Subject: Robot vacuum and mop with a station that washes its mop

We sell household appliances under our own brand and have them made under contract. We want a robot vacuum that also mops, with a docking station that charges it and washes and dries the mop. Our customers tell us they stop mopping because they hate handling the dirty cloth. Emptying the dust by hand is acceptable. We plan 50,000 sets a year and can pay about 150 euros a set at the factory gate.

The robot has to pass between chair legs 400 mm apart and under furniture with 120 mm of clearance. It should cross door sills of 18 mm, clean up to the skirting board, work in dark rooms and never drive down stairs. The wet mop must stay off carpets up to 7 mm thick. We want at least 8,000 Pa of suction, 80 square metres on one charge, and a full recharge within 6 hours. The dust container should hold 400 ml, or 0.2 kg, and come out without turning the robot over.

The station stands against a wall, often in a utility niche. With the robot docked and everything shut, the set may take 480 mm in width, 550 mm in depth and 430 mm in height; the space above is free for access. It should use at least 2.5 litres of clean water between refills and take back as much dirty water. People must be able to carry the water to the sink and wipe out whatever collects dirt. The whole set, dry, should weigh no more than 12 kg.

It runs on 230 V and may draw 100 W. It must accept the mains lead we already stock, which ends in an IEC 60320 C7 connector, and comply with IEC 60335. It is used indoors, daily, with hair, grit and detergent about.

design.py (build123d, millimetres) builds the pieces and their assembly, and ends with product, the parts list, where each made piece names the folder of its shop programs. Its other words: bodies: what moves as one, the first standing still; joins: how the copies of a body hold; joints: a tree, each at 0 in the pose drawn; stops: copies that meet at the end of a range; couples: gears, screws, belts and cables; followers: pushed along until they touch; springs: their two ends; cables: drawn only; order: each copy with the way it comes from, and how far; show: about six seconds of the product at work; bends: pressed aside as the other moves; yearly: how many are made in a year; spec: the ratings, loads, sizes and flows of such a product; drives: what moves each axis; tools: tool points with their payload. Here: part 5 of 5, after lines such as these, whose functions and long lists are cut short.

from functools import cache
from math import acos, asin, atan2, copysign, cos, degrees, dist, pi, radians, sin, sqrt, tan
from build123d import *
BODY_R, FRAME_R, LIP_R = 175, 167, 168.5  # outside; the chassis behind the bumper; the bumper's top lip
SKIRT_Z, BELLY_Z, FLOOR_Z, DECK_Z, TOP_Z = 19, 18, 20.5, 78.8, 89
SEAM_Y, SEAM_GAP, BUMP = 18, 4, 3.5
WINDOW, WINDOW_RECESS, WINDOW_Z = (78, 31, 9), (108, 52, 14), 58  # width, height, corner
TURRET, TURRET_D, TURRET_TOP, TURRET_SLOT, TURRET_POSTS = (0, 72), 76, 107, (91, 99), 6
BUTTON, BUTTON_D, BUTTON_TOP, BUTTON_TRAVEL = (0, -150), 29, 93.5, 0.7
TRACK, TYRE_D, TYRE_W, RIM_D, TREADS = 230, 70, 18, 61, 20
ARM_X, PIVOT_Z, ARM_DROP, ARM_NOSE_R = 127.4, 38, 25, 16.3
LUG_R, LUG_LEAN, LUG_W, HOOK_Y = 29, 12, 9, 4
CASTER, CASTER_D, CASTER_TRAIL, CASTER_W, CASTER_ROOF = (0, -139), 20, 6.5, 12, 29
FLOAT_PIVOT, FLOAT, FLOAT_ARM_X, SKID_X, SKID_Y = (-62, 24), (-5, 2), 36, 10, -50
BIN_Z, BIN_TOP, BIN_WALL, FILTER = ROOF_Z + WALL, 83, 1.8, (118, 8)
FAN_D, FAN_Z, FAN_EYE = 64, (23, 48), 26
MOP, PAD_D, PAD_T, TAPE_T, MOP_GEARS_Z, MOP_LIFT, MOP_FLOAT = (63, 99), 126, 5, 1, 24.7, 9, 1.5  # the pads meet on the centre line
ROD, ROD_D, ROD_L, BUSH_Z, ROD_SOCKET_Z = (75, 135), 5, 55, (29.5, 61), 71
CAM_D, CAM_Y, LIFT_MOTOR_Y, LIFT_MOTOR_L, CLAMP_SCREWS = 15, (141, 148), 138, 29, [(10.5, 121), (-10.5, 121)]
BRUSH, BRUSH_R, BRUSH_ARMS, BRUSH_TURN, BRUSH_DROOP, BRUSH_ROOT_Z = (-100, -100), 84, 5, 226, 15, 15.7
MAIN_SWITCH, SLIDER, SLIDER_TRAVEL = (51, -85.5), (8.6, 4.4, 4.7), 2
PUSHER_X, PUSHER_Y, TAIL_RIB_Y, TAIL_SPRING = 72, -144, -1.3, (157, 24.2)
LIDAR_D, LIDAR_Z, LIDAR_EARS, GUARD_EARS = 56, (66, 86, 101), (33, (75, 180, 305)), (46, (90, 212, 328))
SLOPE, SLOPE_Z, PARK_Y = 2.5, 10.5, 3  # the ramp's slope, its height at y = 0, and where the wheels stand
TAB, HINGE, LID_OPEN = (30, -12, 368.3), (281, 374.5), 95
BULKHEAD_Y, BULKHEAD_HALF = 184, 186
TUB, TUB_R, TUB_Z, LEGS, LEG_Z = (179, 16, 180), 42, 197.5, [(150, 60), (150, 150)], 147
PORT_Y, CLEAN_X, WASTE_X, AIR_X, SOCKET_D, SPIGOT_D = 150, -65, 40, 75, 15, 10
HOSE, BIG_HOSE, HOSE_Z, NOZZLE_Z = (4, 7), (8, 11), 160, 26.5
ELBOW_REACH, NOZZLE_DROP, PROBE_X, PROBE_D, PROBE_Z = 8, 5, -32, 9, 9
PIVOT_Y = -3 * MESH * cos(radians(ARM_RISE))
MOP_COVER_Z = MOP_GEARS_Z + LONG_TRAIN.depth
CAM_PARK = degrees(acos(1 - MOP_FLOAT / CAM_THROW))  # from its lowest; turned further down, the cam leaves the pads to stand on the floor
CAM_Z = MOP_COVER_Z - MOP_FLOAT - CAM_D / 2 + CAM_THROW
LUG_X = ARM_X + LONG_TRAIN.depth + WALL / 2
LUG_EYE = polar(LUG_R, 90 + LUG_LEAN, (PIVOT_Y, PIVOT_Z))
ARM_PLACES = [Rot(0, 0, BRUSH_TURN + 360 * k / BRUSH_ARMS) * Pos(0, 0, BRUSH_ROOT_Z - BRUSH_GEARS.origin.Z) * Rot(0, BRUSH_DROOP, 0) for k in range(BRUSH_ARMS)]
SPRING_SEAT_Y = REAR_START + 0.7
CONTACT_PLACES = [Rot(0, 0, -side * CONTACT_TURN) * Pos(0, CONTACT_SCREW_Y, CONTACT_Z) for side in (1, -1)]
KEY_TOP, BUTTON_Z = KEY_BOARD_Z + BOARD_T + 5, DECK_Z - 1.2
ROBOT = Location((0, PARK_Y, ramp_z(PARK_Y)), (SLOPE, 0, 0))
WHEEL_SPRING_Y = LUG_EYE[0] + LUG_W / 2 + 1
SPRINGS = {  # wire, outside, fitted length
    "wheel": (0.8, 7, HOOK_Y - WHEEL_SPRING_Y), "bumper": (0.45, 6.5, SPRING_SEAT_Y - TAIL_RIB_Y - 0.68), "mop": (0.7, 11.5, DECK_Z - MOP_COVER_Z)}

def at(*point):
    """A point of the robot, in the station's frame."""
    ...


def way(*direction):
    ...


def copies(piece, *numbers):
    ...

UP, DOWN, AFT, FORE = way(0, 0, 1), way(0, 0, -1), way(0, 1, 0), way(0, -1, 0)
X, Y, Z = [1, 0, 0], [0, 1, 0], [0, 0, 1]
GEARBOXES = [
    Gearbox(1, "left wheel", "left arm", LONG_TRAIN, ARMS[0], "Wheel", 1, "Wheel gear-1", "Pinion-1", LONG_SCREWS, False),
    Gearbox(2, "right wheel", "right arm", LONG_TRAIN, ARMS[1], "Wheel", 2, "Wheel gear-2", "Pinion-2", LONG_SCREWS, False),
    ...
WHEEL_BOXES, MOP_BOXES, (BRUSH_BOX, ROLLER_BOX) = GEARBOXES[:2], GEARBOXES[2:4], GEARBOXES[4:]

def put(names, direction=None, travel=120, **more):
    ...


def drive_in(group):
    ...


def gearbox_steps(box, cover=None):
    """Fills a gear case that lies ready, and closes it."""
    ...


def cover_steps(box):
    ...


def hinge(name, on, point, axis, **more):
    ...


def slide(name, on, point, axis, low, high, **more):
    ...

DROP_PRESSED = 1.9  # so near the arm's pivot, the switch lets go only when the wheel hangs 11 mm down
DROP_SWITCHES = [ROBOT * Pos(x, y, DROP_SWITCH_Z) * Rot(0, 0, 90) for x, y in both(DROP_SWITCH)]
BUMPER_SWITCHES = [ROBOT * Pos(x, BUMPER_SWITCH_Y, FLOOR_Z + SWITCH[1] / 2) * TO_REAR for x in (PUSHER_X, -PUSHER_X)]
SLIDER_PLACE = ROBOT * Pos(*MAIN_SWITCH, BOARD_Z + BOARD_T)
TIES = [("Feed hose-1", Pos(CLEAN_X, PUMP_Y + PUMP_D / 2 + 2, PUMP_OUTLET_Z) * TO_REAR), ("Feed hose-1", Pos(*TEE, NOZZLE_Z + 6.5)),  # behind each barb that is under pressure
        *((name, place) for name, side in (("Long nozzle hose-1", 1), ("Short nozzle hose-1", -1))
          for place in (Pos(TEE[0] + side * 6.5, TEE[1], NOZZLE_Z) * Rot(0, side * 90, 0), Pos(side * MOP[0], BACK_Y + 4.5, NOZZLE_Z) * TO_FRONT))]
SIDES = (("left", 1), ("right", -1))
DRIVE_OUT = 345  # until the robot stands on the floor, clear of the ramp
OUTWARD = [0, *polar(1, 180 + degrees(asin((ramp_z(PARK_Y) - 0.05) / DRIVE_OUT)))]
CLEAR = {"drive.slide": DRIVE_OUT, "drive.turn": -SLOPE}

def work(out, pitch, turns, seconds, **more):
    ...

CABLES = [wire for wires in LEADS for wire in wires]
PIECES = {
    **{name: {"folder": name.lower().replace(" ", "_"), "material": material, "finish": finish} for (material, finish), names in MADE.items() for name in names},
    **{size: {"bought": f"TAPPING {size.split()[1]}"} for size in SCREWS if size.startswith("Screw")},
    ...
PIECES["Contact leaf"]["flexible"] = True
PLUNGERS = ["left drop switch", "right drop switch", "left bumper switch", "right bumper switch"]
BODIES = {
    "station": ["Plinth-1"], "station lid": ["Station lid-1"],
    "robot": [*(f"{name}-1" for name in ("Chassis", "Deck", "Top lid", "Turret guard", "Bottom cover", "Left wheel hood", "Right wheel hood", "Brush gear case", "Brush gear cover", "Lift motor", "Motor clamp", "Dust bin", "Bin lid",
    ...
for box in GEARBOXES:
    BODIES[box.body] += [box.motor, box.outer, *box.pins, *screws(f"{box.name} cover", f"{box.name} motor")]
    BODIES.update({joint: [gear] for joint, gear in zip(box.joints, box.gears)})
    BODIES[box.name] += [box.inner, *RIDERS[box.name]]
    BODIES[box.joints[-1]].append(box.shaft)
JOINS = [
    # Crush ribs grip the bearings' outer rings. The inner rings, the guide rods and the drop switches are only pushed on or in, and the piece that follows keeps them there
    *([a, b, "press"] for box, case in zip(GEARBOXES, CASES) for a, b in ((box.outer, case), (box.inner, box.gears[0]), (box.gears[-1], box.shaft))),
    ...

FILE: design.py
JOINTS = [
    hinge("station lid", "station", [0, *HINGE], [-1, 0, 0], range=[0, LID_OPEN], holds_by="hand"),
    # The robot drives out on its own wheels and roams; this joint is only its way down the ramp
    {"name": "drive", "type": "turn-slide", "on": "station", "moves": "robot", "at": at(0, 0, TYRE_D / 2), "axis": OUTWARD, "about": X, "range": {"slide": [0, DRIVE_OUT], "turn": [-SLOPE, 0]}, "loose": True},
    *(hinge(f"{side} arm", "robot", at(k * ARM_X, PIVOT_Y, PIVOT_Z), X, range=[-ARM_DROP, 0], lifted=True, after=CLEAR) for side, k in SIDES),
    hinge("roller housing", "robot", at(0, *FLOAT_PIVOT), X, range=list(FLOAT), lifted=True, after=CLEAR, holds_by="load"),
    slide("mop carrier", "robot", at(0, ROD[1], BUSH_Z[0]), UP, -MOP_FLOAT, MOP_LIFT), hinge("mop lift", "robot", at(0, CAM_Y[0], CAM_Z), AFT, range=[-CAM_PARK, 180 - CAM_PARK]),
    slide("bumper", "robot", at(0, -BODY_R, WINDOW_Z), AFT, 0, BUMP), slide("button", "robot", at(*BUTTON, KEY_TOP), DOWN, 0, BUTTON_TRAVEL),
    slide("main switch", "robot", list(SLIDER_PLACE.position), X, -SLIDER_TRAVEL, 0, holds_by=["Main switch-1", "Main switch knob-1"]),
    hinge("fan", "robot", at(*TURRET, FAN_Z[0]), UP), hinge("lidar", "robot", at(*TURRET, LIDAR_Z[1]), UP),
    hinge("caster", "robot", at(*CASTER, CASTER_ROOF), UP), hinge("caster wheel", "caster", at(0, CASTER[1] + CASTER_TRAIL, CASTER_D / 2), X),
    *(slide(name, "robot", list(place.position), UP, -DROP_PRESSED, 0) for name, place in zip(PLUNGERS, DROP_SWITCHES)),
    *(slide(name, "robot", list(place.position), AFT, 0, 3) for name, place in zip(PLUNGERS[2:], BUMPER_SWITCHES)),
    *(hinge(joint, box.body, list(box.gear(k).position), box.axis) for box in GEARBOXES for k, joint in enumerate(box.joints))]

ROBOT_STEPS = [
    put("Chassis-1"), put(copies("Cliff sensor", 1, 2, 3, 4) + copies("Guide rod", 1, 2) + ["Carpet sensor-1", "Speaker-1", "Lift sensor-1"], UP),
    *(put([f"Microswitch-{k}", f"Microswitch plunger-{k}"], UP) for k in (3, 4)), put("Dock receiver-1", FORE, 12),
    *(put(f"Charging contact-{k}", list(Plane(ROBOT * place).y_dir), 30) for k, place in enumerate(CONTACT_PLACES, 1)), drive_in("contacts"),
    put("@caster", DOWN), put("Caster clip-1", [-1, 0, 0], 12), put("Line laser-1", UP), drive_in("laser"), put("@brush drive", UP), drive_in("brush drive"),
    *(put(f"@{side} {what}", UP) for what in ("arm", "hood") for side, _ in SIDES), drive_in("hoods"), put(copies("Wheel spring", 1, 2), UP),
    put("@lift motor", UP), put("Motor clamp-1", UP), drive_in("lift motor"), put("@mop carrier", UP), put(copies("Mop spring", 1, 2), UP),
    put("Fan cradle-1", UP), put(["Fan-1", "Fan impeller-1"], UP), put("Fan seal-1", UP), put("Exhaust duct-1", UP), drive_in("exhaust"), put("@fan duct", UP), drive_in("fan duct"),
    put("@roller housing", DOWN), put("Battery-1", DOWN), put("Bottom cover-1", DOWN), drive_in("bottom cover"),
    put("Counterweight-1", UP), drive_in("counterweight"), put("@main board", UP), drive_in("main board"),
    put("@bumper", UP), put(copies("Bumper spring", 1, 2), UP), put("@deck", UP), drive_in("deck"),
    put(["Lidar-1", "Lidar head-1"], UP), drive_in("lidar"), put("Turret guard-1", UP), drive_in("turret"), put("@bin", UP), put("@top lid", UP),
    put("@roller", path=[way(-6.8, 0, 0), way(0, 0, -60)]), put("Roller guard-1", DOWN), put("@side brush", DOWN), drive_in("side brush"), put("@left mop", DOWN), put("@right mop", DOWN)]
GROUPS = {
    **{f"{side} tyre": [put(f"Wheel-{k}"), put(f"Tyre-{k}", box.back, 25)] for k, ((side, _), box) in enumerate(zip(SIDES, WHEEL_BOXES), 1)},
    **{f"{side} arm": [put(f"Wheel case-{k}"), *gearbox_steps(box, f"{side.title()} wheel cover-1"), put(f"@{side} tyre", box.back, 25), drive_in(box.name)] for k, ((side, _), box) in enumerate(zip(SIDES, WHEEL_BOXES), 1)},
    **{f"{side} hood": [put(f"{side.title()} wheel hood-1"), put([f"Microswitch-{k}", f"Microswitch plunger-{k}"], UP)] for k, (side, _) in enumerate(SIDES, 1)},
    "brush cover": [put("Brush gear cover-1"), *cover_steps(BRUSH_BOX)], "brush drive": [put("Brush gear case-1"), *gearbox_steps(BRUSH_BOX, "@brush cover")],
    "mop cover": [put("Mop cover-1"), *(step for box in MOP_BOXES for step in cover_steps(box))],
    "mop carrier": [put("Mop carrier-1"), *(step for box in MOP_BOXES for step in gearbox_steps(box)), put(copies("Magnet", 9, 10), DOWN), put("@mop cover", UP), drive_in("left mop cover"), drive_in("right mop cover")],
    "roller gearbox": [put("Roller gear case-1"), *gearbox_steps(ROLLER_BOX, "Roller gear cover-1")],
    "roller housing": [put("Roller housing-1"), put("@roller gearbox", X), drive_in("roller gearbox"), put("Bellows-1", UP)],
    "roller": [put("Roller core-1"), put("Roller blades-1", X, 180), put(["Roller bearing-1", "Roller bearing inner ring-1"], [-1, 0, 0]), put("Roller cap-1", [-1, 0, 0])],
    "side brush": [put("Brush hub-1"), *(put(f"Bristle tuft-{k}", list(Plane(BRUSH_BOX.place * place).x_dir), 15) for k, place in enumerate(ARM_PLACES, 1))],
    **{f"{side} mop": [put(f"Mop disc-{k}"), put(f"Stem magnet-{k}", UP), put(f"Hook tape-{k}", DOWN), put(f"Mop pad-{k}", DOWN)] for k, (side, _) in enumerate(SIDES, 1)},
    "caster": [put("Caster fork-1"), put("Caster stem-1", UP), put("Caster wheel-1", DOWN), put("Caster axle-1", X)], "lift motor": [put(["Lift motor-1", "Lift motor shaft-1"]), put("Lift cam-1", AFT)],
    "fan duct": [put("Fan duct-1"), put("Bin seal-1", FORE)], "bumper": [put("Bumper-1"), put("Window-1", AFT)],
    "button board": [put("Button board-1"), put(["Tact switch-1", "Tact switch stem-1"], UP)], "main board": [put("Main board-1"), put(["Main switch-1", "Main switch knob-1"], UP)],
    "deck": [put("Deck-1"), put(copies("Magnet", 1, 2, 3, 4), UP), put("Button-1", DOWN), put("@button board", DOWN), drive_in("button board")],
    "bin": [put("Dust bin-1"), put("Bin flap-1", UP), put("Filter-1", UP), put("Bin lid-1", UP)], "top lid": [put("Top lid-1"), put(copies("Magnet", 5, 6, 7, 8), DOWN)], "robot": ROBOT_STEPS,
    "bulkhead": [put("Bulkhead-1"), put([*copies("Contact leaf", 1, 2), *copies("Nozzle", 1, 2, 3), "Drain pickup-1", "Basin probe-1"], [0, -1, 0]), drive_in("leaves"),
                 put(["Beacon-1", "Water pump-1", "Air pump-1", "Heater-1", "Power supply-1", "Station board-1"], Y),
                 put([*copies("Pump saddle", 1, 2), "Dryer duct-1"], Y), put("Blower-1", Y), *(drive_in(group) for group in ("saddles", "dryer", "blower", "supply", "station board"))],
    "feed": [put("Hose tee-1"), put("Feed hose-1", Z), put("Long nozzle hose-1", X), put("Short nozzle hose-1", [-1, 0, 0])],
    "rear cover": [put("Rear cover-1"), put("Mains inlet-1", Y), drive_in("inlet")],
    **{f"tank lid {k}": [put(f"Tank lid-{k}"), put(f"Tank gasket-{k}", [0, 0, -1]), put(f"Tank handle-{k}", Z), drive_in(f"handle {k}")] for k in (1, 2)},
    "clean tank": [put("Clean tank-1"), put("Tank valve-1", [0, 0, -1]), put("@tank lid 1", Z)], "waste tank": [put("Waste tank-1"), put(["Splash trap-1", "Inlet valve-1"], Z), put("@tank lid 2", Z)]}
ORDER = [
    *({"group": name, "steps": steps} for name, steps in GROUPS.items()),
    put("Plinth-1"), put(copies("Foot", 1, 2, 3, 4), [0, 0, -1]), put(["Wash tray-1", "Strainer-1"], Z), put("Front shell-1", Z), drive_in("front shell"), put("Front panel-1", [0, -1, 0]),
    put("@bulkhead", Z, 380), put("Bay liner-1", Z, 380), drive_in("liner"), put("Tank frame-1", Z, 260), drive_in("tank frame"), put(copies("Port seal", 1, 2, 3), Z, 200), put(copies("Level sensor", 1, 2), Y),
    put("@feed", path=[[0, 15, 0], [0, 90, 40]]), *(put(name, in_place="threaded") for name in (*copies("Pump hose", 1, 2), "Drain hose-1", "Vent hose-1")),
    put(copies("Hose tie", *range(1, len(TIES) + 1)), in_place="tied"),
    put("@rear cover", Y), drive_in("rear cover"), put("@clean tank", Z, 200), put("@waste tank", Z, 200), put("Station lid-1", Z), put("Hinge pin-1", X), put("Hinge pin-2", [-1, 0, 0]),
    put("Ramp-1", FORE), put("@robot", FORE, 400)]

product = {
    "name": "V502 robot vacuum and mop with washing station",
    "yearly": 50000,
    "pieces": PIECES,
    "bodies": BODIES,
    "joins": JOINS,
    "joints": JOINTS,
    "couples": [{"follows": box.joints[k + 1], "drive": box.joints[k], "ratio": ratio, "between": [box.gears[k + 1], box.gears[k]]} for box in GEARBOXES for k, ratio in enumerate(box.train.ratios)],
    "followers": [{"joint": "mop carrier", "between": ["Mop cover-1", "Lift cam-1"], "toward": -1},
                  *({"joint": name, "between": [f"Microswitch plunger-{k + 1}", other], "toward": -1} for k, (name, other) in enumerate(zip(PLUNGERS, ("Wheel case-1", "Wheel case-2", "Bumper-1", "Bumper-1"))))],
    "stops": [{"joint": "station lid", "at": LID_OPEN, "between": ["Station lid-1", "Tank frame-1"]}, {"joint": "bumper", "at": BUMP, "between": ["Bumper-1", "Deck-1"]},
              {"joint": "roller housing", "at": FLOAT[0], "between": ["Roller housing-1", "Bottom cover-1"]},
              *({"joint": f"{side} arm", "at": end, "between": [f"{side.title()} wheel cover-1", f"{side.title()} wheel hood-1"]} for side, _ in SIDES for end in (0, -ARM_DROP))],
    "springs": [spring for k, (side, s) in enumerate(SIDES, 1) for spring in (
        {"copy": f"Wheel spring-{k}", "from": [f"{side} arm", at(s * LUG_X, WHEEL_SPRING_Y, LUG_EYE[1])], "to": ["robot", at(s * LUG_X, HOOK_Y, LUG_EYE[1])]},
        {"copy": f"Bumper spring-{k}", "from": ["robot", at(s * TAIL_SPRING[0], SPRING_SEAT_Y, TAIL_SPRING[1])], "to": ["bumper", at(s * TAIL_SPRING[0], SPRING_SEAT_Y - SPRINGS["bumper"][2], TAIL_SPRING[1])]},
        {"copy": f"Mop spring-{k}", "from": ["mop carrier", at(s * ROD[0], ROD[1], MOP_COVER_Z)], "to": ["robot", at(s * ROD[0], ROD[1], DECK_Z)]})],
    "bends": [[f"Contact leaf-{k}", f"Charging contact-{k}"] for k in (1, 2)] + [["Bellows-1", "Dust bin-1"]] + [[f"Bristle tuft-{k + 1}", "Ramp-1"] for k in range(BRUSH_ARMS)],
    "drives": [
        *({"joint": box.name, "by": [box.motor, box.shaft], "rated": rated, "peak": peak, "speed": rpm * 6, "brake": False}
          for box, (rated, peak, rpm) in zip(GEARBOXES, [(0.3, 0.8, 82)] * 2 + [(0.2, 0.5, 180)] * 2 + [(0.03, 0.12, 200), (0.06, 0.2, 1300)])),
        {"joint": "mop lift", "by": ["Lift motor-1", "Lift motor shaft-1"], "rated": 0.1, "peak": 0.3, "speed": 180, "brake": False},
        {"joint": "fan", "by": ["Fan-1", "Fan impeller-1"], "rated": 0.012, "peak": 0.02, "speed": 180000, "brake": False},
        {"joint": "lidar", "by": ["Lidar-1", "Lidar head-1"], "rated": 0.002, "peak": 0.006, "speed": 2160, "brake": False}],
    "tools": [{"on": "Dust bin-1", "at": at(0, -25, BIN_TOP), "payload_kg": 0.2}],
    # Station: 230 V from the C8 inlet to the fused supply (mains lead), 24 V 4.2 A from it to the station board (AWG 18, 5 A fuse).
    #   20 V 1.5 A, with a 2.5 A fuse and a shunt: two AWG 22 wires to the contact leaves. It is switched on only while a 40 uA probe finds the robot's resistor across them.
    #   3.3 V 0.2 A: controller, the two level sensors, the basin's probe, which stops the water pump, and the beacon, whose receiver takes the robot's call for a wash, a lead each.
    #   Water pump 0.2 A, air pump 0.25 A, blower 0.2 A and heater 1.7 A: a MOSFET and a lead each.
    # Robot: 20 V from the charging contacts (two AWG 22 wires) to a charger that works by itself, 16.8 V 1.5 A, and reads the pack's thermistor.
    #   The 14.4 V pack, with its own protection, to the main board (AWG 18, 9 A, 10 A fuse); the main switch cuts everything but the charger, through a MOSFET.
    #   14.4 V: a DRV8870 and a lead each for the two wheels (limited to 0.9 A) and the mop lift (0.2 A), with their encoders, and for the two mops (1.1 A), the roller (2.7 A)
    #   and the side brush (0.3 A), whose currents the controller reads; the fan (3.8 A, AWG 22) has its own driver, with speed and tacho lines in its lead.
    #   5 V 1.2 A, off under 12 V: the speaker and, through a switch that is off at rest, lidar, line laser, four cliff sensors, carpet sensor, the mop lift's light gate
    #   and the dock receiver with its emitter, a lead each.
    #   3.3 V 0.5 A: controller, radio, gyroscope, encoders and the sensors' pull-ups; two drop switches, two bumper switches and the start and stop button, a lead each, stop the bridges through the controller.
    "cables": CABLES,
    "order": ORDER,
    "show": [{"move": {"left mop": 540, "right mop": -540, "station lid": 60}, "seconds": 1.2}, {"move": {"mop lift": 180 - CAM_PARK, "station lid": 0}, "seconds": 0.8},
             work(22, 0, 0.5, 0.3), work(155, -SLOPE, 2, 0.9), work(DRIVE_OUT, -SLOPE, 4.5, 1.2), work(DRIVE_OUT, -SLOPE, 7.5, 1.6, **{"mop lift": 0, "left mop": 1620, "right mop": -1620})],
    # The heater's temperature is that of its frame; the blower is slowed to give air at 45 C.
    "spec": {"grams": 10500, "volts": 230, "watts": 100, "hot": {"Heater-1": 70},
             "flows": [{"of": "water", "bar": 0.5, "in": [CLEAN_X, PORT_Y, TUB_Z + 5], "out": [MOP[0], BULKHEAD_Y - ELBOW_REACH, NOZZLE_Z - NOZZLE_DROP + 1]}]}}
